**Kick-off: floor-mounted arc welding robot**

Small fabrication shops that weld cage panels, racks and frames can't find welders, and they order from our catalogue. We'll offer them a six-axis through-arm arc welding robot: the torch cable runs inside the forearm, where it can't snag on the work. We expect to sell 400 a year.

**What it must do**
- Weld seams 1.2 m from its turning axis on an 800 mm high table, with the torch mount plumb and the torch's bend facing any way.
- Carry 6 kg at the tool flange, torch included, with the centre of mass up to 60 mm beyond the flange and 40 mm off its axis.
- Turn 150° or more each way on its base.
- Reach 200°/s on the three main axes and 350°/s on the wrist axes.
- Return to a taught point within ±0.1 mm.
- Weld at 350 A with 1.0 mm wire from a drum, among spatter and grinding dust.
- Hold its load when power fails, and have hard stops on the main axes (ISO 10218-1).

**What it must fit**
- Our floor plate: four M16 screws on a 300 mm square, and two 8 mm pins 294 mm apart.
- A base footprint of 400 × 600 mm, sockets included.
- 180 kg at most, for the customers' hoists.
- Our control cabinet: 200 V motors, 4,350 W of rated power in all.

**Money and means**
- Works cost: €11,000 without the cabinet.
- Tooling: €60,000 for the whole robot.
- We're a machine shop. Two fitters build each robot, with one hoist.

# The design

**How far, and how heavy**

The seam sets the arm's length. The wire's end lies about 390 mm below the wrist centre and 100 mm to one side, so a seam at 800 mm puts the wrist centre at 1,190 mm. With the shoulder 430 mm up and 160 mm ahead of the turning axis, the wrist is 760 mm above the shoulder. I take a 615 mm lower arm, and a forearm that lies 200 mm above the elbow axis and runs 840 mm forward. Stretched, that is 615 + √(200² + 840²) = 1,478 mm. The reach is then √(1,478² − 760²) + 160 − 100 = 1,328 mm with the torch's bend facing inward. A 700 mm forearm gives 1,167 mm by the same sum and fails.

The worst weight case is the arm stretched level with 6 kg on the flange. From estimated link weights I get 530 N m at the shoulder (J2) and 188 N m at the elbow (J3). Both need confirming once the links are weighed.

**Getting the cables through**

Five lines rise through the base: motor power and welding current (16 mm each), signals (12 mm), gas (8 mm) and the feeder's lead (5 mm). They fill 47% of a 40 mm bore. A motor on the turning axis would block that bore, so J1 gets a hollow cycloidal reducer, and its motor stands behind, driving through a 21 to 75 tooth gear pair.

A straight rise from the base's floor to the turret's clamp is only 0.2 m, and 170° of turn would twist it by 850° a metre. I lay the lines in a loop under the deck instead. Each is then free for at least 0.95 m and twists by less than 180° a metre.

In the forearm the torch cable is 24 mm thick and has its own guide tube, 29 mm outside. The J4 reducer is a hollow strain wave unit with a 46 mm bore, lined down to 41 mm. The wrist motors could sit in the elbow and drive through concentric shafts, but the 6 mm left round the guide tube is too little for two of them and their bearings. So the two motors ride on the forearm. They weigh 1.2 kg together and cost J2 about 1.2 × 9.81 × 1.27 = 15 N m.

The wrist hangs on one side of a single beam. A fork would hold it more stiffly, but its second leg would close the side from which the cable is reached, and that cable wears out.

The feeder sits behind the elbow, nearly in line with the J4 bore. This keeps the torch cable short, and the feeder's weight lies behind the J3 axis.

**Six drives**

| Axis | Motor | Reduction | Lasting torque |
|---|---|---|---|
| J1 | 1,000 W | 112.5 | 297 N m |
| J2 | 2,000 W | 120 | 600 N m |
| J3 | 750 W | 125 | 245 N m |
| J4 | 400 W | 66.7 | 33.9 N m |
| J5 | 100 W | 66.7 | 14.9 N m |
| J6 | 100 W | 50 | 6.6 N m |

J2 shows how the ratios fall out. At 60 to 1 its motor gives 6.37 × 60 × 0.85 = 325 N m, which can't hold the arm. At 200 to 1 it would have to run at 6,700 rpm. At 120 to 1 it turns at 4,000 rpm for 200°/s, and the reducer's 600 N m is the limit.

J1 carries no weight, only inertia. I estimate 70 kg m² stretched, so its 891 N m peak gives 12.7 rad/s², or about 0.3 s to 200°/s before the rotors' own inertia.

J5 holds the tool at a lever of √(160² + 40²) = 165 mm, so 6 × 9.81 × 0.165 = 9.7 N m. That leaves 5 N m for the wrist's own weight and for moves. J4 also carries the one-sided beam; I estimate 14 N m, well under its 33.9. J6 needs 6 × 9.81 × 0.04 = 2.4 N m.

J6's last gear pair would have about 0.08 mm of play at a 37.5 mm radius, which is 0.2 mm at a wire 100 mm off the axis. A sprung scissor gear takes it up: four springs of 0.8 mm wire × 42 N × 15 mm = 2.5 N m.

All the motors have brakes. J2's holds 8 × 120 = 960 N m against 530, and J3's 3.2 × 125 = 400 against 188.

**Structure and how it is made**

At 400 a year and €60,000 for all tooling, dies for eight housings and covers are out of reach, so they are sand cast. That asks for draft, mostly 2°, about 3 mm of stock on machined faces and, in most of them, cored rooms. Base and turret are iron, which is cheap and stiff where weight does no harm. From the lower arm on the castings are A356 aluminium. Each kilogram of it at the elbow would weigh 2.7 kg in iron and add 1.7 × 9.81 × 0.615 = 10 N m to J2, whose reserve is only 70 N m.

The forearm tube is 108 mm outside with a 6 mm wall. Even J3's 612 N m peak gives 612,000 / 46,500 mm³ = 13 MPa, so stiffness and casting set the wall, not strength. Nine M10 screws on a 130 mm circle hold the J1 reducer to the base. J2's 1,500 N m peak loads the worst one with 4 × 1,500 / (9 × 0.13) = 5.1 kN, far below its preload of about 73 / (0.2 × 0.01) = 36 kN.

The sheet covers are laser-cut steel and need no tooling. Our own shafts and gears are turned and hobbed from heat-treated 42CrMo4. The works cost also decides the wrist: J5 and J6 share one type of motor and one design of motor plate. Motors, reducers, belts, bearings, feeder and shock sensor are bought.

**Hose, harness and service**

Outside the lower arm runs a 28 mm hose with welding current, gas and feeder lead. A 26 mm harness lies in a channel under the arm's cover. The loom is unbroken from the base's sockets to the motors' plugs, and split glands let the turret's and the elbow's covers slide off along it.

The fitters hang the J1 reducer under the turret, set both on the base, and fit the cable tube and loop from below. Then come the J1 motor, the J2 drive, the lower arm, the elbow with its J3 drive, the J4 plate and the forearm tube. Forearm and wrist are built on a bench and go on whole. Units are lifted one at a time, so one hoist serves the two fitters, but the stand for the work from below isn't designed yet. The wrist belts are tensioned under one cover, and J4's from the front of its plate.

**Check against the brief**

- Reach: met, 1,328 mm at the worst torch direction.
- Payload: met on lasting torque at every axis; the link weights are still estimates. The J1 reducer's tilting load has to be confirmed with its supplier.
- Base turn: met, 170° each way. The crushing blocks that J1's stop needs, about 30 mm long at a 160 mm radius, will take 11° of it.
- Speeds: to be tested. No motor has to pass 4,200 rpm, but J2 needs 530 × 3.5 / 0.85 = 2,200 W from its 2,000 W motor while it lifts the stretched arm at 200°/s. The motor's curve must allow 530 / 120 / 0.85 = 5.2 N m at 4,000 rpm.
- Repeatability: to be tested. The J1 gears have 0.16 mm of play, which is 0.16 / 75 / 31.5 × 1,638 = 0.11 mm at the outstretched wrist when a point is approached from the other side. That is ±0.055 mm, and repeatability is measured from one side anyway, so these gears can stay. At J6, a full 6 kg tool 40 mm off the axis puts 2.4 × 45 / 75 = 1.4 N m on the pinion. Scissor springs of 0.7 mm wire would give only 1.3, and near to balance the tool could settle on either flank. Those of 0.8 mm wire hold it to one flank with 2.5.
- Welding: not met yet. The torch body is rated for 350 A and the base's socket for 400 A, but the torch cable's rating has to be confirmed, and so has its life among spatter. The torch cable bends on only about two diameters at J5's stops. Even for a wearing part that stays open: its maker has to name the least radius, and J5's range must shrink to suit. The contact tip is for 1.0 mm wire. Dust isn't kept out yet: the 0.3 mm gap round the guide tube's front end needs a wiper.
- Power failure: met by the brakes. J4's, J5's and J6's hold 87, 21 and 16 N m against 14, 9.7 plus the wrist's weight, and 2.4.
- Hard stops: not met yet. J1 to J3 have them, but whether J2's and J3's buffers survive a run at full speed is to be worked out, then tested, and J1's won't. At its drive's 240°/s J1 alone brings ½ × 70 × 4.19² = 614 J to a urethane sleeve 3 mm thick. That is at least 614 / 0.003 = 205 kN, more than its 20 mm pin bears. Metal blocks that crush by some 20 mm, and are renewed after a hit, must replace the sleeve before release: 614 / 0.02 = 31 kN, plus the motor's push, for which the pin has to be checked. The blocks' alloy and section have to be found by crushing trials, and their seat on the base has to fit the 27 mm between its stop foot and the turret's rim. The model still has the sleeve. Conformity with ISO 10218-1 is to be assessed with the cabinet. In its controller I set zones that keep the forearm off the arm, base and floor, since the axis ranges alone don't.
- Floor plate: met, with four 18 mm holes on a 300 mm square and two reamed 8 mm holes 294 mm apart.
- Footprint: met, 354 × 475 mm with sockets.
- Mass: not shown yet. One estimate is 154 kg, but my link-by-link one is 169 kg, only 6% under 180. The castings' weights have to be taken from the model before release, and the first robot gets weighed.
- Cabinet: met, 200 V and 4,350 W.
- Works cost and tooling: not costed. Quotes for drives, castings and patterns have to settle both before release. Sand casting, flat covers and the shared wrist motor serve them. Some hole edges in sloping cast skin need a hand scraper, which costs labour.

design.py (build123d, millimetres) builds the pieces and their assembly, and ends with product, the parts list, where each made piece names the folder of its shop programs. Its other words: bodies: what moves as one, the first standing still; joins: how the copies of a body hold; joints: a tree, each at 0 in the pose drawn; flexible: thin and springy; couples: gears, screws, belts and cables; cables: drawn only; order: each copy with the way it comes from, and how far; show: about six seconds of the product at work; stands: false if it is held, hung or bolted down; mounted: what a wall, door or bench holds; along: threaded on before the wire is fixed; yearly: how many are made in a year; spec: the ratings, loads, sizes and flows of such a product; drives: what moves each axis; tools: tool points with their payload; tolerances: datums, sizes and fits that matter, by piece. Part 1 of 5:

FILE: design.py
"""Six-axis through-arm arc welding robot. Each link is drawn in a frame of its own: x forward, z up, the cable side toward -y."""

import math
from bisect import bisect
from functools import cache
from itertools import accumulate
from typing import NamedTuple

from build123d import *


# ---------------------------------------------------------------- axes
SHOULDER_X, SHOULDER_Z = 160, 430  # J2, from the middle of the foot
ARM_LENGTH = 615  # J2 to J3
ELBOW_RISE, FOREARM_LENGTH = 200, 840  # J3 to the wrist centre
FLANGE_DROP = 100  # wrist centre to the tool flange
ARM_LEAN, FOREARM_DIP, TORCH_LEAN = 14, 50, 14
J1_SWING, J4_SWING, J5_SWING, J6_SWING = 170, 155, 135, 205
J2_BACK, J2_FORWARD = 90, 155  # from upright
J3_DOWN, J3_UP = 85, 170

# ---------------------------------------------------------------- shop standards
DRAFT, STOCK = 2, 3  # on castings: draft, and machining stock
COVER_T, PLATE_T = 3, 5  # sheet of covers, and of plates that carry motors and sockets
LEAD_IN, PLAY = 0.5, 0.01  # at the mouth of a fit; what a spigot is under its seat, a side
RING_LEAD, RING_RAMP = 1, 30  # the mouth of a bore that an O-ring enters is this much wider, a side, and slopes at this angle
PILOT_ROOM = 0.12  # on the diameter of a pilot that is too large for the boring head, and is milled
PIN_ROOM, PIN_SLIP = 0.3, 0.03  # over a dowel's free half: drilled, where a spigot centres and the dowel only clocks; by an oversize reamer, for a pair
PIN_PRESS = 0.02  # by an undersize reamer, for a dowel that no second piece keeps in
PITCH, FINE_PITCH = {2.5: 0.45, 3: 0.5, 4: 0.7, 5: 0.8, 6: 1, 8: 1.25, 10: 1.5, 12: 1.75}, 1
TAP_DRILL = {3: 2.5, 4: 3.3, 5: 4.2, 6: 5, 8: 6.8, 10: 8.5, 12: 10.2}
CLEARANCE = {2.5: 2.9, 3: 3.4, 4: 4.5, 5: 5.5, 6: 6.6, 8: 9, 10: 11}
COUNTERBORE = {2.5: 5, 3: 6.5, 4: 8, 5: 10, 6: 11, 8: 14.5, 10: 17.5}
HEAD = {2.5: 4.5, 3: 5.5, 4: 7, 5: 8.5, 6: 10, 8: 13, 10: 16}  # ISO 4762
HEX_KEY = {2.5: 2, 3: 2.5, 4: 3, 5: 4, 6: 5, 8: 6, 10: 8}
WASHER = {3: (3.2, 7, 0.5), 5: (5.3, 10, 1), 6: (6.4, 12, 1.6)}  # ISO 7089
PLUG_M, SMALL_PLUG_M, PLUG_L, PLUG_THREAD = 10, 8, 8, 11  # plugs, DIN 906 M10 x 1 and M8 x 1
GREASE_WAY, PORT_RING, PORT_RING_CORD, PORT_GLAND = 4, 5, 1.5, 1.1  # into a reducer's carrier; its O-ring, and the depth of that one's recess
ZERO_PIN, ZERO_KEY = 6, 3  # an axis stands at its zero when a gauge pin or key of this size enters both of its links
UP, DOWN = (Align.CENTER, Align.CENTER, Align.MIN), (Align.CENTER, Align.CENTER, Align.MAX)


# ---------------------------------------------------------------- outlines and sculpted bodies
def near(x, y, z):
    """A plane that looks toward -y; its own axes are x and z."""
    return Plane((x, y, z), (1, 0, 0), (0, -1, 0))


def far(x, y, z):
    """A plane that looks toward +y."""
    return Plane((x, y, z), (1, 0, 0), (0, 1, 0))


def ahead(x, y, z):
    """A plane that looks toward +x; its own axes are y and z."""
    return Plane((x, y, z), (0, 1, 0), (1, 0, 0))


def level(z, x=0, y=0):
    return Plane((x, y, z))


def flipped(plane):
    """The same plane, looking the other way."""
    return Plane(plane.origin, plane.x_dir, -plane.z_dir)


def spun(plane, angle):
    """The same plane, turned about its normal."""
    return Plane(plane.location * Rot(0, 0, angle))


def polar(radius, angle, x=0, y=0):
    return x + radius * math.cos(math.radians(angle)), y + radius * math.sin(math.radians(angle))


def ring(diameter, count, start=0):
    return [polar(diameter / 2, start + 360 * k / count) for k in range(count)]


def stepped(start, end, steps):
    return [start + (end - start) * k / steps for k in range(steps + 1)]


def grid(xs, ys):
    return [(x, y) for x in xs for y in ys]


def oblong(x0, x1, y0, y1, r):
    """The corner circles of a rounded rectangle."""
    return [(x0 + r, y0 + r, r), (x1 - r, y0 + r, r), (x1 - r, y1 - r, r), (x0 + r, y1 - r, r)]


def grid_corners(r0, r1, z0, z1):
    return [(r0, z0), (r1, z0), (r1, z1), (r0, z1)]


def grown(circles, by):
    return [(x, y, r + by) for x, y, r in circles]


def tangents(circles):
    """For each circle of an outline: the directions, from its centre, in which the outline arrives and leaves."""
    leave = [math.degrees(math.atan2(v - y, u - x) - math.acos((r - s) / math.hypot(u - x, v - y))) for (x, y, r), (u, v, s) in zip(circles, circles[1:] + circles[:1])]
    return [(a, a + ((b - a) % 360 if r >= 0 else -((a - b) % 360))) for (_, _, r), a, b in zip(circles, leave[-1:] + leave[:-1], leave)]


def outline(circles, plane=Plane.XY):
    """A sketch of lines and arcs that runs anticlockwise round circles (x, y, r); r = 0 is a corner, r < 0 a hollow curve."""
    arcs = [[polar(r, a, x, y) for a in (start, (start + end) / 2, end)] for (x, y, r), (start, end) in zip(circles, tangents(circles))]
    with BuildSketch(plane) as sketch:
        with BuildLine():
            for arc, following, circle in zip(arcs, arcs[1:] + arcs[:1], circles):
                if circle[2]:
                    ThreePointArc(*arc)
                Line(arc[2], following[0])
        make_face()
    return sketch.sketch


def section(points, plane=Plane.XY):
    """Half the section of a round piece about the plane's normal: corners (r, z), or (r, z, fillet)."""
    with BuildSketch(Plane(plane.origin, plane.x_dir, -plane.y_dir)) as sketch:
        Polygon(*[p[:2] for p in points], align=None)
        for r, z, radius in (p for p in points if len(p) > 2):
            fillet(sketch.vertices().sort_by_distance((r, z, 0))[0], radius)
    return sketch.sketch


def turned(points, plane=Plane.XY):
    with BuildPart() as body:
        revolve(section(points, plane), Axis(plane.origin, plane.z_dir))
    return body.part


def drafted(circles, plane, depth, edge=0, draft=DRAFT):
    """An outline drawn out from the plane with draft, its far edge rounded."""
    with BuildPart() as body:
        extrude(outline(circles, plane), depth, dir=plane.z_dir, taper=draft)
        if edge:
            fillet(body.faces().sort_by(Axis(plane.origin, plane.z_dir))[-1].edges(), edge)
    return body.part


def pillow(circles, y0, y1, edge0, edge1, parting=0):
    """An outline in x and z, drawn out both ways from the parting."""
    with BuildPart() as body:
        add(drafted(circles, near(0, parting, 0), parting - y0, edge0))
        add(drafted([(x, -z, r) for x, z, r in circles[::-1]], far(0, parting, 0), y1 - parting, edge1))
    return body.part


def eased(rows, step):
    """Rows at even steps, on curves that pass through the given ones and never overshoot them."""
    spans = [math.hypot(b[0] - a[0], max(abs(v - u) for u, v in zip(a[1:5], b[1:5]))) for a, b in zip(rows, rows[1:])]
    rates = [[(v - u) / h for u, v in zip(a, b)] for a, b, h in zip(rows, rows[1:], spans)]
    slopes = [rates[0], *([2 * p * q / (p + q) if p * q > 0 else 0 for p, q in zip(a, b)] for a, b in zip(rates, rates[1:])), rates[-1]]
    starts, count, out = [0, *accumulate(spans)], max(round(sum(spans) / step), 6), []
    for i in range(count + 1):
        s = starts[-1] * i / count
        k = min(bisect(starts, s), len(spans)) - 1
        h, t = spans[k], (s - starts[k]) / spans[k]
        out.append([(1 + 2 * t) * (1 - t) ** 2 * a + t * (1 - t) ** 2 * h * p + t * t * (3 - 2 * t) * b + t * t * (t - 1) * h * q for a, b, p, q in zip(rows[k], rows[k + 1], slopes[k], slopes[k + 1])])
    return out


def slice_of(row, parting):
    """The corner circles of a row's section, in (across, y), with draft both ways from the parting."""
    _, a0, a1, y0, y1, r0, r1 = row
    if parting is None:
        return [(a0 + r0, y0 + r0, r0), (a1 - r0, y0 + r0, r0), (a1 - r1, y1 - r1, r1), (a0 + r1, y1 - r1, r1)]
    lean = math.tan(math.radians(DRAFT))
    in0, in1 = r0 + lean * (parting - y0), r1 + lean * (y1 - parting)
    return [(a0, parting, 0), (a0 + in0, y0 + r0, r0), (a1 - in0, y0 + r0, r0), (a1, parting, 0), (a1 - in1, y1 - r1, r1), (a0 + in1, y1 - r1, r1)]


def flowing(rows, along="z", parting=None, step=28):
    """A smooth body through rows (place, across from, across to, y from, y to, near radius, far radius); across is x on a body along z, and z on one along x."""
    with BuildPart() as body:
        loft([outline(slice_of(row, parting), level(row[0]) if along == "z" else Plane((row[0], 0, 0), (0, 0, 1), (-1, 0, 0))) for row in eased(rows, step)])
    return body.part


# ---------------------------------------------------------------- screws, pins and their holes
class Screws(NamedTuple):
    """A set of cap screws. The face is the joint between the two pieces, and looks toward the heads."""
    face: Plane
    points: list
    m: float
    length: float
    grip: float
    kind: str = "ISO4762"

    @property
    def thread(self):
        return math.ceil(self.length - self.grip + 1.5 * PITCH[self.m])

    @property
    def drilled(self):
        return self.thread + math.ceil(2 * PITCH[self.m])

    def seen_from(self, place):
        return self._replace(face=Plane(Location(place).inverse() * self.face.location))

    def seats(self):
        return spots(self.face.offset(self.grip), self.points)


class Pins(NamedTuple):
    """Dowel pins, ISO 2338, half in each piece. The face looks toward the piece that is put on."""
    face: Plane
    points: list
    d: float
    length: float
    room: float = 0  # in the piece that is put on
    press: float = 0  # in the piece that holds it

    @property
    def depth(self):
        return self.length / 2 + 1

    seen_from = Screws.seen_from

    def seats(self):
        return spots(self.face.offset(-self.length / 2), self.points)


def set_screw(plane, radius, z, m, length):
    """A set screw whose tip bears on a shaft, on the +x side of the plane."""
    return Screws(Plane(plane.location * Pos(radius, 0, z) * Rot(0, 90, 0)), [(0, 0)], m, length, length, "ISO4026")


class Hole(NamedTuple):
    """A reamed hole, from the face down."""
    face: Plane
    depth: float
    d: float = ZERO_PIN


class Notch(NamedTuple):
    """A slot for the zero key, which runs out over the edge of a face."""
    face: Plane
    inner: tuple
    outer: tuple

    @property
    def floor(self):
        return self.face.offset(-ZERO_KEY)


class Inlet(NamedTuple):
    """A grease inlet. The plug's hole runs in toward the joint's axis, and a small one from there up into the reducer's carrier."""
    unit: Plane
    way: float
    radius: float  # of the small hole
    outside: float  # of the plug
    under: float  # the carrier's face

    @property
    def port(self):
        return Plane(self.unit.location * Pos(*polar(self.radius, self.way)))

    @property
    def plug(self):
        return Plane(spun(self.unit, self.way).location * ahead(self.outside, 0, -self.under).location)

    @property
    def depth(self):
        return self.outside - self.radius + GREASE_WAY / 2 + 1


def spots(plane, points):
    return [plane.location * Pos(*point) for point in points]


def bore(plane, d, depth, points=((0, 0),)):
    """Round holes, from the plane down."""
    with Locations(*spots(plane, points)):
        Cylinder(d / 2, depth, align=DOWN, mode=Mode.SUBTRACT)


def lead_in(o_ring=False):
    """How much wider a bore's mouth is, a side, and how deep its slope runs."""
    return (RING_LEAD, RING_LEAD / math.tan(math.radians(RING_RAMP))) if o_ring else (LEAD_IN, LEAD_IN)


def seat(plane, d, depth, o_ring=False):
    """A bore with a lead-in at its mouth."""
    wider, slope = lead_in(o_ring)
    revolve(section([(0, 0), (0, -depth), (d / 2, -depth), (d / 2, -slope), (d / 2 + wider, 0)], plane), Axis(plane.origin, plane.z_dir), mode=Mode.SUBTRACT)


def face_off(plane, circles, depth=2 * STOCK):
    """Takes away what stands above the plane within an outline."""
    extrude(outline(circles, plane), depth, dir=plane.z_dir, mode=Mode.SUBTRACT)


def tap(screws, through=0):
    bore(screws.face, screws.m, through or screws.thread, screws.points)
    if not through:
        bore(screws.face, TAP_DRILL[screws.m], screws.drilled, screws.points)


def clear(screws, sunk=0):
    """Clearance holes, with counterbores over the heads' seats."""
    bore(screws.face.offset(screws.grip), CLEARANCE[screws.m], screws.grip, screws.points)
    if sunk:
        bore(screws.face.offset(screws.grip + sunk), COUNTERBORE[screws.m], sunk, screws.points)


def ream(pins, upper=False):
    bore(pins.face.offset(pins.depth * upper), pins.d + (pins.room if upper else -pins.press), pins.depth, pins.points)


def ream_holes(*holes):
    for hole in holes:
        bore(hole.face, hole.d, hole.depth)


def drill_hole(hole):
    """It ends in the drill's point."""
    add(turned([(0, 0), (0, -hole.depth - 0.3 * hole.d), (hole.d / 2, -hole.depth), (hole.d / 2, 0)], hole.face), mode=Mode.SUBTRACT)


def cut_notch(notch):
    face_off(notch.floor, [(*end, ZERO_KEY / 2) for end in (notch.inner, notch.outer)], ZERO_KEY)


def plug_hole(plane, depth, m=PLUG_M):
    """It starts above the plane, as the skin round it may be curved."""
    bore(plane.offset(1), m, depth + 1)


def drill_inlet(inlet):
    plug_hole(inlet.plug, PLUG_THREAD)
    bore(inlet.plug, PLUG_M - FINE_PITCH, inlet.depth)
    bore(inlet.port, GREASE_WAY, inlet.under)


# ---------------------------------------------------------------- bought drives
class Motor(NamedTuple):
    """An AC servo motor. Its flange lies on z = 0 and its shaft points to +z."""
    size: float
    pilot: float
    holes: tuple
    m: float
    flange: float
    lengths: tuple  # stator, brake, encoder
    rotor: float
    shaft: float
    shaft_length: float
    plug: tuple  # width and height, on the +y side

    @property
    def keyed(self):
        return self.shaft > 14

    @property
    def end_thread(self):
        return Screws(level(self.shaft_length), [(0, 0)], 6, 12, 0)


class Reducer(NamedTuple):
    """A reducer with its own output bearing. The carrier's face lies on z = 0; the case turns about it."""
    carrier: float
    body: float
    flange: float
    flange_z: tuple
    height: float
    bore: float  # the input shaft's diameter
    through: float  # the hole in the case's end
    ring_z: float  # the O-ring on the case's pilot


class Belt(NamedTuple):
    """A 3M toothed belt: its teeth, those of the driven and the driving pulley, and its width."""
    teeth: int
    driven: int
    driver: int
    width: float

    @property
    def span(self):
        r1, r2, span = self.driven * BELT_PITCH / math.tau, self.driver * BELT_PITCH / math.tau, self.teeth * BELT_PITCH / 3
        for _ in range(8):
            span = (self.teeth * BELT_PITCH - math.pi * (r1 + r2) - (r1 - r2) ** 2 / span) / 2
        return span


J1_MOTOR = Motor(100, 95, tuple(ring(115, 4, 45)), 8, 10, (104, 32, 28), 54, 19, 50, (24, 20))
J2_MOTOR = J1_MOTOR._replace(lengths=(141, 32, 28))
J3_MOTOR = Motor(80, 70, tuple(ring(90, 4, 45)), 6, 8, (90, 34, 25), 48, 19, 35, (20, 16))
J4_MOTOR = Motor(60, 50, tuple(ring(70, 4, 45)), 5, 7, (68, 28, 20), 32, 14, 30, (16, 10))
WRIST_MOTOR = Motor(40, 30, tuple(ring(46, 2, 45)), 4, 5, (60, 30, 20), 21, 8, 25, (12, 7))
MOTOR_PILOT_H, MOTOR_SHOULDER = 3, 6
KEY_W, KEY_OUT, KEYWAY_OUT, FLAT = 6, 2.5, 2.8, 0.5  # DIN 6885 on the 19 mm shafts; a flat on the others
J1_REDUCER = Reducer(165, 205, 244, (32, 56), 68, 66, 66.5, 62)
J2_REDUCER = Reducer(124, 154, 184, (34, 58), 66, 32, 32.5, 62)
J3_REDUCER = Reducer(86, 108, 134, (30, 50), 58, 30, 30.5, 54)
J4_BODY, J4_DEPTH, J4_FLANGE, J4_FLANGE_T = 140, 40, 175, 14  # a closed hollow strain wave unit, size 40; its flange seats on z = 0, and its case stands still
J4_OUTPUT, J4_OUTPUT_Z, J4_OUTPUT_RECESS, J4_THREAD_L = 118, 30, (60, 2), 9
J4_BORE, J4_SHAFT, J4_SHAFT_L, J4_INPUT, J4_INPUT_Z = 46, 55, 79, 64, -48
J5_REDUCER = Reducer(52, 62, 80, (9, 15), 36, 24, 24.5, 30)
CASE_SET_BACK, CASE_END, RACE, UNIT_GAP = 5, 3, 2, 0.1
ORING_CORD, GROOVE_DEPTH, GROOVE_W, FACE_RINGS = 2, 1.5, 2.5, {"J1": 90, "J2": 52, "J3": 43}  # the face rings lie inside the circles of screws
SEALING_RING = (6.2, 10, 1)  # DIN 7603, under the screw that runs through an input gear
SIDE_REACH = 24  # of a set screw's hole, from the shaft
CYCLOID_RATIO = {"J1": 31.5, "J2": 120, "J3": 125}
WAVE_RATIO = {"J4": 50, "J5": 50, "J6": 30}
BELT_PITCH, BELT_LAND, BELT_BACK, PULLEY_FLANGE = 3, 0.38, 0.8, 1
J4_BELT, J5_BELT, J6_BELT = Belt(125, 80, 60, 9), Belt(178, 40, 30, 6), Belt(210, 24, 24, 6)  # the J6 pulleys are small, so that their belt runs clear of its cover's hollow side
J1_MODULE, J1_GEAR_TEETH, J1_PINION_TEETH = 2, 75, 21
J6_MODULE, J6_GEAR_TEETH, J6_PINION_TEETH, MITRE_TEETH = 1, 75, 45, 20
BACKLASH = 0.04  # of the module, on each gear

# ---------------------------------------------------------------- base
BASE_R, BASE_H, BASE_WALL = 146, 160, 8
FOOT_PITCH, FOOT_HOLE, FOOT_SPOT, FOOT_H, FOOT_R = 300, 18, 36, 22, 27  # for the floor plate's four M16 screws
FEET = grid((-FOOT_PITCH / 2, FOOT_PITCH / 2), (-FOOT_PITCH / 2, FOOT_PITCH / 2))
DATUM_HOLES = [Hole(flipped(level(0, 0, y)), 10, 8) for y in (-147, 147)]  # for the floor plate's two pins
PLINTH_R, FOOT_WEB = 156, oblong(-152, -120, -112, 112, 4)  # the web fills the notch between the box and the rear feet, which sand wouldn't hold
DECK_Z, DECK_UNDER, DECK_PILOT = 100, 76, 4  # the J1 carrier stands on the deck
DECK_PAD_R, DECK_BOSS_R = 94, 80
TROUGH_Z, DRAINS, DRAIN_D = DECK_Z - 6, ring(230, 4), 8  # round the deck
BOX_REAR, BOX_HALF, BOX_H = -275, 92, 128  # connector box
BOX_PLAN, BOX_NOSE_X, BOX_NOSE_R = oblong(BOX_REAR + 17, -100, BASE_WALL - BOX_HALF, BOX_HALF - BASE_WALL, 12), -135, 8
BOX_NOSE_Y = BOX_HALF - BASE_WALL - BOX_NOSE_R
BOX_ROOM = [BOX_PLAN[0], (BOX_NOSE_X, -BOX_NOSE_Y, BOX_NOSE_R), (0, 0, -BASE_R), (BOX_NOSE_X, BOX_NOSE_Y, BOX_NOSE_R), BOX_PLAN[3]]  # its front follows the drum, so that the walls stay even
BOX_HOLES, BOX_HOLE_D, BOX_HOLE_L = [near(-250, -BOX_HALF, z) for z in (55, 90)], 5, 6
LID_Z, LID_X = 135, -226
LID_OUTLINE, LID_WINDOW = oblong(-36, 36, -76, 76, 8), oblong(-27, 27, -60, 60, 6)
LID = level(LID_Z, LID_X)
PANEL = Plane((BOX_REAR, 0, 66), (0, -1, 0), (-1, 0, 0))
PANEL_OUTLINE, PANEL_WINDOW = oblong(-82, 82, -50, 50, 8), oblong(-76, 76, -36, 36, 8)
POWER_SOCKET = (57.2, 63.5, 49.2, 4)  # barrel, flange, screw pitch and screw: MIL-DTL-5015, shell 36
SIGNAL_SOCKET, WELDING_SOCKET = (31.8, 36.5, 29.4, 3), (28, 40, 31, 3)  # the first is MIL-DTL-26482, shell 20, so that no plug fits another's socket
SOCKET_REACH, SOCKET_WALL, SOCKET_ROOM, SOCKET_FLANGE_T = 18, 2, 0.5, 4
POWER_PORT, SIGNAL_PORT, WELDING_PORT, GAS_PORT = (47, 0), (-17, 15), (-59, -17), (-60, 24)
SOCKETS = [(POWER_SOCKET, POWER_PORT), (SIGNAL_SOCKET, SIGNAL_PORT), (WELDING_SOCKET, WELDING_PORT)]
GAS_UNION_M, GAS_UNION_AF, GAS_HOSE_D = 14, 17, 8  # M14 x 1
STOP_LUG, STOP_LUG_TOP, STOP_FOOT = oblong(-184, -128, -12, 12, 8), BASE_H - 2, oblong(-192, -128, -30, 30, 8)  # the turret's stop pin passes over the foot
J1_ZERO_X = -175
BASE_ZERO = Hole(level(STOP_LUG_TOP, J1_ZERO_X), 12)
CABLE_TUBE_D, CABLE_TUBE_BORE, CABLE_TUBE_TOP, CABLE_TUBE_FLANGE, CABLE_TUBE_FLANGE_T = 50, 44, 207, 80, 5
CABLE_TUBE_RING_Z = 12
TUBE_LINER_BORE, TUBE_LINER_PLAY, TUBE_LINER_COLLAR, TUBE_LINER_COLLAR_T = 40, 0.1, 49, 2  # it keeps the twisting cables off the steel
TUBE_LINER_PRESS, TUBE_LINER_SEAT = 0.09, 12  # it is tight under its collar


class Trunk(NamedTuple):
    """A cable through J1."""
    d: float
    in_clamp: float  # its y in the base's clamp
    in_tube: tuple
    ramp: float  # the run over which it sinks to its loop
    lies: float  # the height of that loop under the deck
    curl: float  # the radius at which it leaves the loop
    bend: float  # and that at which it turns up into the tube


# between the base's jaws and the turret's each trunk is free for 0.95 m or more, so that J1 twists it by less than 180 degrees a metre
TRUNKS = {"power": Trunk(16, -36, (11, 4), 120, 17, 51, 52), "signal": Trunk(12, 1, (-5, 13), 105, 16, 38, 37), "feeder": Trunk(5, 12, (-10, -4), 115, 43, 51, 38),
          "gas": Trunk(GAS_HOSE_D, 23, (-14, 4), 155, 49, 49, 30), "welding": Trunk(16, 42, (2, -11), 220, 33, 48, 48)}  # the last is welding cable H01N2-D, 70 mm2
LOOP_ENTRY, LOOP_END, RIB_Z = 58, 20, 53  # the radius at which the trunks turn into their loop, the way in which they come to the axis, and the ribs above them
DOORWAY_HALF, PAN, PAN_T, PAN_GAP, PAN_BOSS_R = 55, flipped(level(9)), 2, 2.5, 6  # the loop lies on a pan
PAN_SCREWS = Screws(PAN, [*ring(261, 4, 45), *grid([-225], (-76, 76))], 4, 10, PAN_T)
JAW_X, JAW_HALF, JAW_H, JAW_T, JAW_SQUEEZE, JAW_POST = -190, 66, 16, 12, 0.6, (16, 40, 50)  # two jaws clamp the trunks, under two posts
JAW_Z, JAW_SCREW_Y = DECK_UNDER - JAW_H, 60
JAWS = [ahead(JAW_X - JAW_T / 2, 0, JAW_Z), flipped(ahead(JAW_X + JAW_T / 2, 0, JAW_Z))]
JAW_SCREWS = Screws(flipped(level(DECK_UNDER, JAW_X)), grid([0], (-JAW_SCREW_Y, JAW_SCREW_Y)), 5, 40, 2 * JAW_H)
BOARD_OUTLINE, BOARD_T, BOARD_Y, BOARD_HOLE, STANDOFF_L, STANDOFF_D = oblong(-23, 23, -38, 38, 2), 1.6, 18, 3.2, 10, 4.2
BOARD_HOLES = grid((-18, 18), (-33, 33))
BATTERY_SIZE, BATTERY_Y, BATTERY_PLUG_Y, OUTPUT_PLUG_Y = (34, 30, 56), -41, -4, 40
J1_UNIT = level(DECK_Z)
J1_CARRIER_SCREWS = Screws(flipped(J1_UNIT), ring(130, 9), 10, 40, DECK_Z - DECK_UNDER)
J1_PIN = Pins(J1_UNIT, [(-65, 0)], 8, 20, PIN_ROOM)  # pressed into the deck, which an anvil reaches from below
J1_INLET, INLET_RIB = Inlet(J1_UNIT, 60, 76, BASE_R - 2, 14), 18
CABLE_TUBE_SCREWS = Screws(flipped(level(DECK_UNDER)), ring(66, 4, 45), 5, 16, CABLE_TUBE_FLANGE_T)
PANEL_SCREWS = Screws(PANEL, grid((-74, 0, 74), (-43, 43)), 5, 12, PLATE_T)
SOCKET_FACE = PANEL.offset(PLATE_T)
SOCKET_SCREWS, POWER_SOCKET_SCREWS = (Screws(SOCKET_FACE, [(u + a, v + b) for (_, _, pitch, size), (u, v) in SOCKETS if size == m for a, b in grid(*2 * [(-pitch / 2, pitch / 2)])], m, 8, SOCKET_FLANGE_T) for m in (3, 4))
LUG_W, LUG_T, LUG_L, LUG_TUBE, LUG_BARREL = 8.5, 1.7, 20, 4.8, 7  # ring terminal of the earth lead
EARTH_SCREW = Screws(spun(flipped(level(DECK_UNDER, *polar(65, -140))), 180), [(0, 0)], 5, 8, LUG_T)  # on bare iron
LID_SCREWS = Screws(LID, grid((-28, 28), (-68, 68)), 5, 12, COVER_T)
BOARD = flipped(level(LID_Z + COVER_T - STANDOFF_L, LID_X, BOARD_Y))
BOARD_SCREWS = Screws(BOARD, BOARD_HOLES, 3, 6, BOARD_T)
BATTERY = flipped(level(LID_Z, LID_X, BATTERY_Y))
BATTERY_SCREWS = Screws(BATTERY, [(-21, 0), (21, 0)], 3, 6, 3)

# ---------------------------------------------------------------- turret
TURRET_Z, SKIRT_R = DECK_Z + J1_REDUCER.flange_z[1], 128
RIM_R, RIM_Z, RIM_TOP = 160, 165, 183
J1_MOTOR_X, J1_MOTOR_Z = -J1_MODULE * (J1_GEAR_TEETH + J1_PINION_TEETH) / 2, 230
J1_GEAR_Z, J1_GEAR_W, J1_GEAR_BORE, J1_GEAR_RECESS, J1_INPUT_FLANGE = 180, 14, 62, 112, 90
J1_GEAR_FILLET, J1_PINION_W, J1_PINION_HUB, END_WASHER = 2, 16, 32, (6.6, 26, 3)
GEAR_ROOM_R, GEAR_ROOM_TOP, PINION_ROOM, TUBE_BOSS_TOP = 82, 198, 56, 210
TOWER_CELL, TOWER_CELL_Z = oblong(-152, -70, -42, 58, 14), (185, 204)  # the tower's foot is cored from the pinion's room, between the threads of the reducer and the motor
TUBE_SEAL = (CABLE_TUBE_D, 65, 8)
TRUNK_BUSH_D, TRUNK_BUSH_SQUEEZE, TURRET_JAW, TURRET_JAW_HALF, TURRET_JAW_H = 44, 1, level(TUBE_BOSS_TOP + 1), 34, 35  # two jaws squeeze a rubber insert onto the trunks, against a pad on the far wall
TURRET_JAW_SCREWS = Screws(near(0, TURRET_JAW_H, TURRET_JAW.origin.Z + JAW_T / 2), grid((-27, 27), [0]), 5, 80, 2 * TURRET_JAW_H)
TOWER_TOP, TOWER_ROOM = 334, 120
TOWER_ROWS = [(176, -166, -26, -71, 71, 28, 28), (240, -169, -23, -72, 72, 28, 28), (290, -169, -23, -72, 72, 28, 28), (TOWER_TOP + STOCK, -167, -25, -70, 70, 28, 28)]
TOWER_LID, TOWER_LID_T, TOWER_LID_HALF, TOWER_LID_R, TOWER_LID_GAP = level(TOWER_TOP, J1_MOTOR_X), 2, 69, 27, 0.5  # two halves close the well round the motor
TOWER_LID_SCREWS = Screws(TOWER_LID, [(-30, 64.5), (30, 64.5), (30, -64.5), (-30, -64.5)], 4, 10, TOWER_LID_T)
SIDE_BOX = [(-115, 202, 30), (70, 202, 30), (70, 264, 30), (-115, 248, 30)]
SIDE_BOX_Y, SIDE_BOX_FAR, SIDE_FRAME = -140, 56, 16
NECK = [(60, 120, 30), (138, 120, 30), (440, 165, -268), (SHOULDER_X, SHOULDER_Z, 107), (-40, 345, -100)]
NECK_Y, NECK_ROOM = (-80, 24), [(84, 206, 12), (124, 206, 12), (158, 240, 12), (184, 310, 12), (82, 314, 12)]
SHOULDER_R, BARREL_Y = 101, -86
J2_LUGS = [[(90, 236, 36), (156, 249, 24)], [(0, 268, 30), (0, 288, 24)]]  # met 2 degrees past each end of J2
LUG_Y = -136
TURRET_CAP, TURRET_CAP_D = Hole(near(136, NECK_Y[0], 200), 14, 20), 28  # a rubber cap closes the drain of the neck's room
SHOULDER_PAD, SHOULDER_PAD_OUTLINE, SHOULDER_PAD_W = spun(near(SHOULDER_X, -55, SHOULDER_Z), 40), oblong(92, 103, -18, 18, 3), 30
TURRET_HOLDS = [far(x, SIDE_BOX_FAR, 240) for x in (-8, 62)]  # screws hold the casting by these holes on the mill; then they are tapped and plugged
ROOF_HOLE, LEAD_HOLE_D = level(291, 12, 22), 32  # for the leads of the J1 and J2 motors
ROOF_LEADS = [(-6, -5, 9), (-5, 7, 6), (6, -5, 9), (5, 7, 6)]  # place in the hole, and diameter
DOG, DOG_D, DOG_PRESS, DOG_SEAT, DOG_HEAD = level(RIM_Z, RIM_R), 20, 0.04, 40, (24, 2)  # the J1 stop pin, which meets the base's lug 1 degree past each end
DOG_SLEEVE = (DOG_D, 26, 22)
DOG_HOLE, DOG_BOSS, DOG_BOSS_HALF = Hole(flipped(DOG), DOG_SEAT + 1, DOG_D), oblong(130, 179, 150, 216, 8), 22
ZERO_EAR, ZERO_EAR_HALF, TURRET_ZERO = oblong(-184, -150, 150, RIM_TOP, 4), 12, Hole(flipped(level(RIM_Z, J1_ZERO_X)), RIM_TOP - RIM_Z + 1)
LIFTING_BOSSES = [(oblong(90, 130, 500, 539, 4), -84, 8), (oblong(-12, 28, 280, 317, 4), -58, 2)]  # outline, near and far face
LIFTING_THREADS, LIFTING_SPOT = [Screws(face, [(0, 0)], 12, 20.5, 0) for face in (level(536, 110, -15), level(313, 8, -36))], 32  # for two eye bolts DIN 580, which come off once the robot stands
J2_ZERO = (-53, 93)  # from the axis, with the lower arm upright
SHOULDER_ZERO = Hole(near(SHOULDER_X + J2_ZERO[0], LIFTING_BOSSES[0][1], SHOULDER_Z + J2_ZERO[1]), 12)
ARM_FACE_Y = -88  # where the lower arm meets both reducers


class Axle(NamedTuple):
    """A coaxial joint along y: the reducer on the near side of a wall, the motor on the far side."""
    x: float
    z: float
    reducer: Reducer
    motor: Motor
    wall: float
    motor_y: float
    recess: float  # round the motor
    seal: tuple

    @property
    def unit(self):
        return near(self.x, ARM_FACE_Y + self.reducer.flange_z[1], self.z)

    @property
    def mount(self):
        return far(self.x, self.motor_y, self.z)

    @property
    def steps(self):
        """The bores round the reducer: diameter, and the height of each floor above the carrier's face."""
        return [(self.reducer.flange + 4, self.reducer.flange_z[0] - 2), (self.reducer.body + 6, DECK_PILOT)]


J2_AXLE = Axle(SHOULDER_X, SHOULDER_Z, J2_REDUCER, J2_MOTOR, 18, 4, 146, (32, 47, 7))
J3_AXLE = Axle(0, 0, J3_REDUCER, J3_MOTOR, 16, -2, 118, (30, 40, 7))
SEAL_LIP = 4  # the bore behind a seal is this much smaller
J1_MOUNT = level(J1_MOTOR_Z, J1_MOTOR_X)
MOTOR_RING, MOTOR_RING_CORD, MOTOR_GLAND = 96, 1.5, 1.1  # the O-ring under the J1 motor, and the depth of its recess
TURRET_COVER, TURRET_COVER_OUTLINE = near(0, SIDE_BOX_Y, 0), grown(SIDE_BOX, -8)
J1_CASE_SCREWS = Screws(flipped(level(TURRET_Z)), ring(224, 8, 22.5), 10, 40, J1_REDUCER.flange_z[1] - J1_REDUCER.flange_z[0])
J1_GEAR_SCREWS = Screws(level(J1_GEAR_Z), ring(78, 6), 5, 16, 8)
CLAMP_HOLES, CLAMP_HOLE_L = J1_CASE_SCREWS.points[5:7], 62  # two of the case screws' holes run through
J1_MOTOR_SCREWS = Screws(J1_MOUNT, J1_MOTOR.holes, J1_MOTOR.m, 25, J1_MOTOR.flange)
J1_PINION = level(J1_GEAR_Z - (J1_PINION_W - J1_GEAR_W) / 2, J1_MOTOR_X)
J1_PINION_L = J1_MOTOR_Z - MOTOR_SHOULDER - J1_PINION.origin.Z
J1_END_SCREW = Screws(flipped(J1_MOUNT.offset(-J1_MOTOR.shaft_length)), [(0, 0)], 6, 16, END_WASHER[2] + 1)
J2_CARRIER_SCREWS = Screws(flipped(J2_AXLE.unit), ring(74, 10), 10, 35, J2_AXLE.wall)
J2_MOTOR_SCREWS = Screws(J2_AXLE.mount, J2_MOTOR.holes, J2_MOTOR.m, 25, J2_MOTOR.flange)
J2_END_SCREW = Screws(flipped(J2_AXLE.mount).offset(J2_MOTOR.shaft_length), [(0, 0)], 6, 50, 38)
TURRET_COVER_SCREWS = Screws(TURRET_COVER, [(-124, 193), (-22, 189), (79, 193), (79, 273), (-22, 269), (-124, 257)], 5, 12, COVER_T)
DOME_Z = GEAR_ROOM_TOP + 11
J1_OUTLET = level(DOME_Z, 8, 72)  # of the grease
J2_INLET = Inlet(J2_AXLE.unit, -18, 54, 106, J2_AXLE.wall / 2)
TURRET_PORTS = [(-70, 230), (26, 238)]  # hose, harness
GLAND_M, GLAND_PITCH, GLAND_THREAD, GLAND_HOLE, GLAND_AF, GLAND_HEX, GLAND_H, GLAND_NUT = 40, 1.5, 9, 40.5, 45, 8.6, 36, (46, 5)  # M40 x 1.5, EN 62444; split, so that the loom's plugs pass the covers' holes
HOSE_D, HARNESS_D = 28, 26  # the hose sheathes the welding cable, the gas tube and the feeder's lead
CLIP_LEGS, CLIP_W, CLIP_LINING_W, CLIP_LEG, CLIP_WALL = 1.8, 12, 14.4, 12, 2.8  # a long leg leaves room for the nut's spanner
CLIP_STUD, NUT_AF, NUT_H, NUT_INSERT = (6, 15), 10, 5.2, 1.8

# ---------------------------------------------------------------- lower arm
ARM_PARTING, ARM_INNER_Y, ARM_RIM_Y, HUB_Y, BOSS_Y = -109, -104, -183, -112, -126
HUBS = [(0, 98, 72, J2_REDUCER), (ARM_LENGTH, 76, 50, J3_REDUCER)]  # height, ring radius, boss radius, reducer
HUB_RECESS, GATE_FLAT = 10, 1.5  # the gate is milled off the J2 hub's rim
BEAM_ROWS = [(z, x0, x1, y, ARM_INNER_Y, r, 3) for z, x0, x1, y, r in [
    (-40, -46, 46, -118, 5), (0, -76, 64, -129, 8), (50, -88, 58, -151, 9), (100, -91, 38, -175, 10), (150, -89, 26, ARM_RIM_Y - STOCK, 10), (300, -77, 28, ARM_RIM_Y - STOCK, 10),
    (475, -63, 38, ARM_RIM_Y - STOCK, 10), (530, -66, 45, -175, 10), (580, -66, 51, -149, 9), (615, -56, 47, -129, 8), (643, -32, 32, -118, 5)]]
CHANNEL_ROWS = [(z, x0, x1, -200, y, 4, r) for z, x0, x1, y, r in [
    (-45, -46, 40, -134, 6), (10, -66, 50, -124, 9), (60, -75, 42, -120, 10), (100, -77, 24, -125, 10), (170, -73, 12, -146, 10), (300, -63, 14, -146, 10),
    (460, -50, 23, -146, 10), (530, -52, 31, -124, 10), (570, -53, 36, -120, 10), (610, -44, 34, -124, 9), (650, -30, 26, -134, 6)]]
CELL_ROWS = [(z, x0, x1, y, -112, r, r) for z, x0, x1, y, r in [  # closed box under the channel; its ends taper with the channel's floor, so that the walls stay even
    (118, -76, 18, -121, 4), (150, -74, 10, -134, 6), (175, -73, 12, -138, 8), (210, -74, 16, -138, 8), (300, -68, 19, -138, 8), (400, -60, 24, -138, 8), (458, -53, 27, -138, 8), (486, -52, 29, -130, 6), (508, -52, 30, -121, 4)]]
CELL_WINDOWS, CELL_WINDOW_D = [(-29, 215), (-23, 315), (-17, 415)], 36
ARM_COVER = near(0, ARM_RIM_Y, 0)
ARM_COVER_OUTLINE = [(-77, 154, 8), (15, 154, 8), (26, 476, 8), (-51, 476, 8)]
ARM_COVER_SCREWS = Screws(ARM_COVER, [(-75, 160), (13, 160), (-62.5, 315), (16, 315), (-50, 470), (24, 470)], 5, 12, COVER_T)
COVER_BOSS_R = 9
SHOULDER_RING_D, ELBOW_RING_D, RING_STEP = 170, 122, 15
J2_CASE_SCREWS = Screws(near(0, ARM_FACE_Y, 0), [polar(SHOULDER_RING_D / 2, RING_STEP * k) for k in (2, 1, 0, -1, -2, -4, -6, -8, -10, -11, 6, 7, 8, 9)], 8, 30, 15)
J3_CASE_SCREWS = Screws(near(0, ARM_FACE_Y, ARM_LENGTH), [polar(ELBOW_RING_D / 2, RING_STEP * k) for k in (1, 2, 4, 5, 6, 7, 8, 10, -5, -6, -7, -8)], 6, 30, 17)
J2_PIN = Pins(J2_CASE_SCREWS.face, [polar(SHOULDER_RING_D / 2, -3 * RING_STEP)], 8, 20, PIN_ROOM)
J3_PIN = Pins(J3_CASE_SCREWS.face, [polar(ELBOW_RING_D / 2, 3 * RING_STEP)], 6, 16, PIN_ROOM)
BUFFER_D, BUFFER_L, BUFFER_Y, BUFFER_PAD = 26, 22, -124, 17
BUFFER_PADS = [(33, 165), (-95, 165), (51, 520), (-74, 549)]
BUFFER_STUDS = [Screws(Plane((x - math.copysign(1, x) * (ARM_PARTING - BUFFER_Y) * math.tan(math.radians(DRAFT)), BUFFER_Y, z), (0, 0, 1), (*polar(1, -DRAFT if x > 0 else 180 + DRAFT), 0)), [(0, 0)], 6, 10, 0) for x, z in BUFFER_PADS]
PLUG_BOSS_R, PLUG_BOSS_H = 11, 2
ARM_PLUGS = [near(x, BOSS_Y - PLUG_BOSS_H, z) for x, z in ((6, -52), (0, ARM_LENGTH + 34))]  # outlets of the grease
HUB_PLUGS, HUB_PLUG_SPOT = [near(0, -122, z) for z in (0, ARM_LENGTH)], 14.5  # vents; the key of the motors' end screws goes in here
ARM_CLIPS, ARM_CLIP_TILTS = [(-24, 195), (-8, 435)], (0, 15)  # the upper one leans forward, into the loop that the hose makes round J3
CHANNEL_SEAT, CHANNEL_BOSS_R, CHANNEL_BOSS_L, CHANNEL_FLOOR_T = near(0, -148, 0), 7, 24, 10  # bosses on the channel's floor; each runs into the nearer wall, which feeds it in the mould
HARNESS_CLIP_SCREWS = Screws(CHANNEL_SEAT, [(-5, 178), (9, 452)], 6, 10, CLIP_LEGS)
ARM_EARTH = (-47, 255)
ARM_EARTH_SCREW = EARTH_SCREW._replace(face=spun(Plane(*spots(CHANNEL_SEAT, [ARM_EARTH])), 90))
J3_ZERO_R = 96  # with the forearm square to the lower arm
ARM_EAR, ARM_EAR_Y = [(0, ARM_LENGTH + 78, 11), (0, ARM_LENGTH + J3_ZERO_R, 8)], -116
ARM_ZEROS = [Hole(far(x, ARM_INNER_Y, z), depth) for x, z, depth in ((*J2_ZERO, 24), (0, ARM_LENGTH + J3_ZERO_R, ARM_INNER_Y - ARM_EAR_Y + 1))]

# ---------------------------------------------------------------- elbow
ELBOW_FRONT, ELBOW_REAR, ELBOW_SIDE_Y = 118, -46, -96
ELBOW_ROWS = [(x, z0, z1, ELBOW_SIDE_Y - STOCK, y, 18, r) for x, z0, z1, y, r in [(-50, 80, 260, 72, 46), (-10, 74, 278, 82, 51), (50, 72, 288, 88, 54), (ELBOW_FRONT + STOCK, 72, 288, 88, 54)]]
ELBOW_ROOM_ROWS = [(-36, 86, 255, -80, 66, 12, 39), (-10, 82, 268, -80, 74, 12, 43), (50, 81, 279, -80, 80, 12, 46), (94, 81, 279, -80, 80, 12, 46)]
ELBOW_NECK, ELBOW_NECK_Y, ELBOW_R = [(0, 0, 85), (114, 62, -38), (70, 130, 24), (-8, 140, 30)], (-80, 14), 78
NECK_CELL, NECK_CELL_Y = oblong(-44, 54, 58, 100, 10), (-32, -12)  # cored from the room's floor, between the reducer's bore and the motor's
FEED_RIB, FEED_RIB_Y = oblong(-44, -27, 156, 180, 4), (-84, -48)  # through it the cover's frame feeds the feeder's pad in the mould
J3_LUG = [(99, 81, 18), (101, 83, 18)]  # meets a buffer 2 degrees past each end of J3
ELBOW_MOUTH, J4_RECESS = oblong(-56, 56, 82, 250, 18), (J4_BODY + 3, 12)
ELBOW_COVER = near(0, ELBOW_SIDE_Y, 0)
ELBOW_COVER_OUTLINE = [(-24, 116, 12), (100, 116, 12), (100, 256, 12), (-24, 240, 12)]
ELBOW_WINDOW = [(-10, 132, 10), (85, 132, 10), (85, 238, 10), (-10, 228, 10)]
ELBOW_COVER_SCREWS = Screws(ELBOW_COVER, [(-27, 113), (38, 112), (104, 114), (104, 258), (38, 252), (-27, 243)], 5, 12, COVER_T, "ISO7380")  # low heads, which the lower arm passes by 2 mm
ELBOW_PORT = (69, 176)  # gland and clip stand ahead of all that the lower arm sweeps
ELBOW_CLIP, ELBOW_CLIP_TILT = (92, 220), 55  # so turned, and with 640 mm of hose from the arm's clip, J3 bends the hose on no less than 100 mm
ELBOW_LEADS = [(5, 2, 8), (-6, -2, 6)]
J3_LEAD_HOLE, ELBOW_HOLDS = far(62, ELBOW_ROWS[-1][4], 170), [far(x, y, z) for x, y in ((4, 84), (78, ELBOW_ROWS[-1][4])) for z in (134, 220)]
ELBOW_ZERO = Hole(near(0, ELBOW_SIDE_Y - STOCK, J3_ZERO_R), 12)
ELBOW_TOP = Plane((0, 0, ELBOW_ROWS[-1][2]), (1, 0, 0), (0, *polar(1, 90 + DRAFT)))  # on the cable side of the parting
ELBOW_CAP, ELBOW_CAP_D = Hole(Plane(ELBOW_TOP.location * Pos(72, -50)), 12, 25), 36  # a rubber cap closes the hole through which the J4 belt is looked at
J3_INLET = Inlet(J3_AXLE.unit, -90, 37, 84, J3_AXLE.wall / 2)
SCREW_RING = (44, 69, 3)  # of steel; it spreads the load of the carrier's screws over the aluminium
J3_CARRIER_SCREWS = Screws(flipped(J3_AXLE.unit), ring(58, 14), 6, 30, J3_AXLE.wall + SCREW_RING[2])
J3_MOTOR_SCREWS = Screws(J3_AXLE.mount, J3_MOTOR.holes, J3_MOTOR.m, 20, J3_MOTOR.flange)
J3_END_SCREW = Screws(flipped(J3_AXLE.mount).offset(J3_MOTOR.shaft_length), [(0, 0)], 6, 50, 38)
J4_PLATE, J4_PLATE_T, J4_PLATE_EDGE = ahead(ELBOW_FRONT, 0, ELBOW_RISE), 30, 2
J4_PLATE_OUTLINE = [(y, z - ELBOW_RISE, r) for z, y, r in slice_of((0, *ELBOW_ROWS[-1][1:3], ELBOW_SIDE_Y, *ELBOW_ROWS[-1][4:]), None)[::-1]]
J4_PLATE_SCREWS = Screws(J4_PLATE, [(-76, 68), (-80, -54), (-76, -110), (64, -100), (74, -61)], 8, 30, 16)
J4_PLATE_PINS = Pins(J4_PLATE, [(-78, -80), (72, -81)], 6, 16, PIN_SLIP)
J4_UNIT = J4_PLATE.offset(J4_PLATE_T)
J4_FLANGE_HOLES = ring(158, 12, 15)  # the upper six screws pass the plate, into the housing
J4_THROUGH_SCREWS, J4_CASE_SCREWS = Screws(J4_PLATE, J4_FLANGE_HOLES[:6], 6, 60, J4_PLATE_T + J4_FLANGE_T), Screws(J4_UNIT, J4_FLANGE_HOLES[6:], 6, 30, J4_FLANGE_T)
J4_HUB, TUBE_REAR_D, J4_HUB_T, J4_HUB_SPIGOT = J4_UNIT.offset(J4_OUTPUT_Z), 152, 14, (116, 5)  # it carries the tube on the reducer's output
J4_OUTPUT_SCREWS = Screws(J4_HUB, ring(88, 12, 15), 6, 20, 12.5)
J4_STOP_R = 100
PLATE_ZERO, HUB_ZERO = Hole(level(J4_PLATE_T, 0, -J4_STOP_R), 10), Hole(near(0, -TUBE_REAR_D / 2, J4_HUB_T / 2), 10)  # for a gauge with two pins, square to each other

J4_DOG = Pins(Plane(J4_HUB.location * far(0, TUBE_REAR_D / 2, J4_HUB_T / 2).location), [(0, 0)], 10, 50, press=PIN_PRESS)  # in the hub's rim
J4_STOPS, J4_STOP_D, J4_STOP_L = Screws(J4_UNIT, [polar(J4_STOP_R, a) for a in (-103, -77)], 8, 16, 0), 20, 45  # met 3 degrees past each end of J4
J4_PULLEY_X = 91
J4_PULLEY = ahead(J4_PULLEY_X, 0, ELBOW_RISE)
J4_PULLEY_SCREWS = Screws(flipped(J4_UNIT.offset(J4_INPUT_Z)), ring(55, 6), 4, 16, J4_UNIT.origin.X + J4_INPUT_Z - J4_PULLEY_X)
STANDOFF_H, STANDOFF_AF, STANDOFF_DEPTH, TENSION_WASHER = 30, 8, 12, WASHER[5]  # a washer lies on each side of a slot
J4_POST_TOP = J4_PLATE.offset(-TENSION_WASHER[2])
J4_MOTOR_PLATE = ahead(J4_POST_TOP.origin.X - STANDOFF_H - PLATE_T, 0, ELBOW_RISE - J4_BELT.span)
J4_MOTOR_PLATE_OUTLINE, J4_POSTS, SLOT_PLAY, MOTOR_PLATE_PLAY = oblong(-53, 53, -31, 31, 12), [*grid((-46, 46), [-4]), *grid((-40, 40), [-22])], 2, 0.4
J4_STANDOFF_SCREWS = Screws(flipped(J4_MOTOR_PLATE.offset(PLATE_T)), [(y, -z) for y, z in J4_POSTS], 5, 12, PLATE_T)
STANDOFF_THREADS = [Screws(end, [(0, 0)], 5, 0, 0) for end in (flipped(Plane.XY), level(STANDOFF_H))]
J4_TENSION_SCREWS = Screws(J4_POST_TOP, [(y, z - J4_BELT.span) for y, z in J4_POSTS], 5, 16, 10)  # from the front, so that the belt is set with the forearm on
J4_SLOT_W, J4_SLOT_POCKET, J4_SLOT_FLOOR = 6, 12, J4_TENSION_SCREWS.grip - 2 * TENSION_WASHER[2]
J4_MOTOR_SCREWS = Screws(flipped(J4_MOTOR_PLATE), J4_MOTOR.holes, J4_MOTOR.m, 12, J4_MOTOR.flange)
J4_MOUNT = spun(J4_MOTOR_PLATE, 90)
J4_MOTOR_PULLEY = J4_MOUNT.offset(J4_PULLEY_X - J4_MOUNT.origin.X)
J4_SET_SCREW = set_screw(J4_MOTOR_PULLEY, J4_MOTOR.shaft / 2 - FLAT, J4_BELT.width / 2 + 2, 4, 10)
FEEDER_PAD = Plane((-50, 0, ELBOW_RISE), (0, -1, 0), (-1, 0, 0))
FEEDER_PAD_OUTLINE, FEEDER_PAD_Y, TORCH_HOLE, TORCH_CABLE_D = oblong(-55, -30, 158, 246, 7), (-60, 42), 40, 24
BUSH_COLLAR_T, BUSH_ROOM = 1.5, 0.4  # insulating bushes keep the feeder and the torch, which carry the welding voltage, off their screws
FEEDER_NEAR_Y, FEEDER_WASHER, FEEDER_BUSH = -58, (8.2, 16, 3), (8, 10.5, 14)
BRACKET_T, BRACKET_R, BRACKET_Y, BRACKET_FOOT = 8, 14, FEEDER_NEAR_Y - FEEDER_WASHER[2], (40, -40, 44)  # sheet; bend radius; the leg's inner face; the foot's far edge, bottom and top
BRACKET_LEG, BEND_X, BEND_Y = near(0, BRACKET_Y, 0), FEEDER_PAD.origin.X - BRACKET_T - BRACKET_R, BRACKET_Y + BRACKET_R
BRACKET_FOOT_OUTLINE = [(5 - BRACKET_FOOT[0], BRACKET_FOOT[2] - 5, 5), (5 - BRACKET_FOOT[0], BRACKET_FOOT[1] + 5, 5), *((-BEND_Y, v, 0) for v in BRACKET_FOOT[1:])]
BRACKET_LEG_OUTLINE = [*((BEND_X, ELBOW_RISE + v, 0) for v in BRACKET_FOOT[1:]), (-94, ELBOW_RISE + BRACKET_FOOT[2], 0), (-236, 184, 10), (-236, 152, 10), (-130, 156, 8), (-94, ELBOW_RISE + BRACKET_FOOT[1], 0)]
BRACKET_SCREWS = Screws(FEEDER_PAD, grid((-28, 25), (-28, 32)), 6, 16, BRACKET_T)
BRACKET_THREADS = BRACKET_SCREWS._replace(length=22)  # they are tapped through the rear wall, and the screws' thread lock seals them
FEEDER_SCREWS = Screws(near(0, FEEDER_NEAR_Y, 0), [(-230, 158), (-230, 182), (-140, 162), (-140, 212)], 6, 25, FEEDER_WASHER[2] + BRACKET_T + BUSH_COLLAR_T + WASHER[6][2])
FEEDER_BODY = [(-240, 158, 12), (-137, 160, 12), (-141, 244, 16), (-212, 238, 14), (-244, 200, 10)]
FEEDER_MOTOR = Plane(Pos(-210, -28, 230) * Rot(0, 18 - 90, 0))  # beside the rolls, clear of the wire
FEEDER_WIRE, WIRE_WAY = Plane(Pos(-92, 0, ELBOW_RISE + 1) * Rot(0, 4 - 90, 0)), 3  # inlet, rolls and outlet lie on this line, which runs back from the outlet's nose
FEEDER_INLET = (140, 214)  # from and to, along the wire
FEEDER_SOCKET = Plane(Pos(-106, -22, 246) * Rot(0, 90 - 25, 0))  # the hose's plug, with current, gas and 42 V, goes under a union nut here
FEEDER_WHEEL, FEEDER_WHEEL_HOLE = Screws(near(-194, FEEDER_NEAR_Y, 180), [(0, 0)], 6, 10, 0), 20  # it turns the rolls by hand, through a hole in the bracket
FEEDER_FAR_Y, FEEDER_KNOB, FEEDER_CLAMP = 30, Screws(level(275, -146), [(0, 0)], 6, 10, 0), level(288, -252, FEEDER_MOTOR.origin.Y)

# ---------------------------------------------------------------- forearm tube
TUBE = J4_HUB.offset(J4_HUB_T)
TUBE_L, TUBE_D, TUBE_BORE, TUBE_MOUTH, TUBE_ROOT = 280, 108, 96, 88, 4
TUBE_REAR_T, TUBE_RECESS = 14, J4_HUB_SPIGOT[1] + 1
TUBE_FRONT_D, TUBE_FRONT_T, TUBE_SPIGOT_D, TUBE_SPIGOT_L = 144, 12, 104, 4
SLEEVE, SLEEVE_D, SLEEVE_BORE, SLEEVE_COLLAR, SLEEVE_COLLAR_T, SLEEVE_L, SLEEVE_PLAY = TUBE.offset(J4_HUB_SPIGOT[1]), 44, 41, 68, 4, 113, 0.1  # it keeps the leads off the reducer's fast shaft
SLEEVE_SCREWS = Screws(SLEEVE, ring(58, 3), 3, 10, SLEEVE_COLLAR_T)
GUIDE, GUIDE_D, GUIDE_BORE, GUIDE_L = ahead(-64, 0, ELBOW_RISE), 29, 26, 640  # the torch cable has a tube of its own, which is clipped to the elbow housing and ends beyond the wrist's leads
GUIDE_GRIP = 1  # the rubber bush at its rear end is so much under size
GUIDE_CLIP_SCREW, GUIDE_RIB = Screws(spun(near(-8, GUIDE_D / 2 + CLIP_WALL, ELBOW_RISE - GUIDE_D / 2 - CLIP_LEG), -90), [(0, 0)], 6, 12, CLIP_LEGS), oblong(-8, 8, -40, 8, 6)
WRIST_LEAD_D, LEAD_WAYS, LEAD_TIES, TIE_SIZE = 5, (135, 165, 195, 225), (72, 212), (3.6, 1.2, (4.6, 6.4, 6.2))  # the leads are tied along the guide on each side of the sleeve
LEAD_R, COIL_R, COIL_X, COIL_PITCH, COIL_TURNS, COIL_RAMP = (GUIDE_D + WRIST_LEAD_D) / 2, 31, 260, 82, 2.5, 70  # ahead of it they lie in a loose coil, which closes to radius 26 and opens to 38 as J4 turns
TUBE_SCREWS = Screws(TUBE, ring(136, 12, 15), 6, 25, TUBE_REAR_T)
J4_PIN = Pins(TUBE, [(68, 0)], 6, 16, PIN_ROOM)
TUBE_FRONT = flipped(TUBE.offset(TUBE_L))
FOREARM_SCREWS = Screws(TUBE_FRONT, ring(130, 8, 22.5), 6, 25, TUBE_FRONT_T)
FOREARM_PIN = Pins(TUBE.offset(TUBE_L), [(65, 0)], 6, 12, PIN_ROOM)

# ---------------------------------------------------------------- forearm, about the wrist centre
WRIST_CENTRE = Pos(FOREARM_LENGTH, 0, ELBOW_RISE)
ROOT_X, ROOT_FLANGE_T = TUBE_FRONT.origin.X - FOREARM_LENGTH, 22
BEAM_INNER_Y, BEAM_RIM_Y = -92, -123
SIDE_BEAM = [(-292, 52, 18), (-184, -128, -150), (0, 0, 46), (-178, 64, 60), (-288, 100, 22)]
ROOT_ROWS = [(-358, -59, 59, -59, 59, 50, 50), (-342, -59, 66, -63, 59, 49, 50), (-320, -55, 101, -86, 59, 44, 49), (-293, -45, 126, -105, 58, 34, 46), (-250, -28, 131, -111, 52, 24, 42),
             (-200, -9, 131, -111, 39, 22, 42), (-166, 6, 127, -111, 6, 20, 46), (-142, 20, 108, -110, -40, 16, 16), (-122, 24, 92, -109, -78, 12, 12), (-96, 22, 72, -108, -96, 5, 5)]  # the hump's far corner clears the torch until J5 is on its buffer
BAY_ROWS = [(-315, -30, 94, -74, 50, 34, 40), (-294, -30, 117, -92, 51, 28, 39), (-250, -18, 124, -94, 45, 16, 35), (-200, 0, 124, -94, 31, 14, 36), (-174, 12, 121, -94, 6, 12, 40),
            (-154, 25, 107, -94, -34, 10, 18), (-136, 33, 91, -94, -68, 8, 8)]
PASSAGE, PASSAGE_MOUTH = [(0, -STOCK), (41, -STOCK), (41, 22), (32, 60), (32, 260), (0, 260)], oblong(-290, -110, -31, 31, 30)  # of the torch cable
PARTITION = oblong(-42, 120, -120, 40, 30)  # between the cable's passage and the motors
LEAD_WINDOW, LEAD_WINDOW_D, WRIST_LEADS = level(40, -290, 16), 24, [(u, v, WRIST_LEAD_D) for u, v in grid((4, -4), (-4, 4))]  # on the partition
GUIDE_SEAT, GUIDE_DISC_T, GUIDE_PLAY = 14, 6, 0.3  # a disc in the forearm's root carries the guide's front end, and takes the leads round with the forearm
GUIDE_DISC = flipped(ahead(ROOT_X + GUIDE_SEAT, 0, 0))
GUIDE_DISC_SCREWS = Screws(GUIDE_DISC, ring(93, 3, 60), 3, 12, GUIDE_DISC_T)
DISC_WINDOW, DISC_WINDOW_D, DISC_LEADS = level(GUIDE_DISC_T, 29), 20, [(u, v, WRIST_LEAD_D) for v, u in grid((3.5, -3.5), (-3.5, 3.5))]
LEDGE = near(0, -109, 0)
WRIST_MOTOR_Z = 77
J5_MOTOR_X, J6_MOTOR_X = (-math.sqrt(belt.span ** 2 - WRIST_MOTOR_Z ** 2) for belt in (J5_BELT, J6_BELT))
MOTOR_POCKET, MOTOR_WINDOW = oblong(-228, -173, 44, 110, 7), oblong(-292, -177, 55, 99, 3)
BEAM_POCKET, BEAM_POCKET_DEPTH = [(-140, 56, 24), (-78, 29, 16)], 22
WRIST_PLATE_OUTLINE, WRIST_SLOTS = oblong(-23, 23, -32, 32, 7), [(0, -27), (0, 27)]
WRIST_PLATES = [near(J5_MOTOR_X, LEDGE.origin.Y, WRIST_MOTOR_Z), near(J6_MOTOR_X, BEAM_RIM_Y, WRIST_MOTOR_Z)]  # the J6 motor stands on the rim, so that its shaft runs through its pulley
J5_MOUNT, J6_MOUNT = spun(WRIST_PLATES[0], 90), spun(WRIST_PLATES[1], -90)  # the plugs face each other
J5_TENSION_SCREWS, J6_TENSION_SCREWS = (Screws(place, WRIST_SLOTS, 4, 12, PLATE_T) for place in WRIST_PLATES)
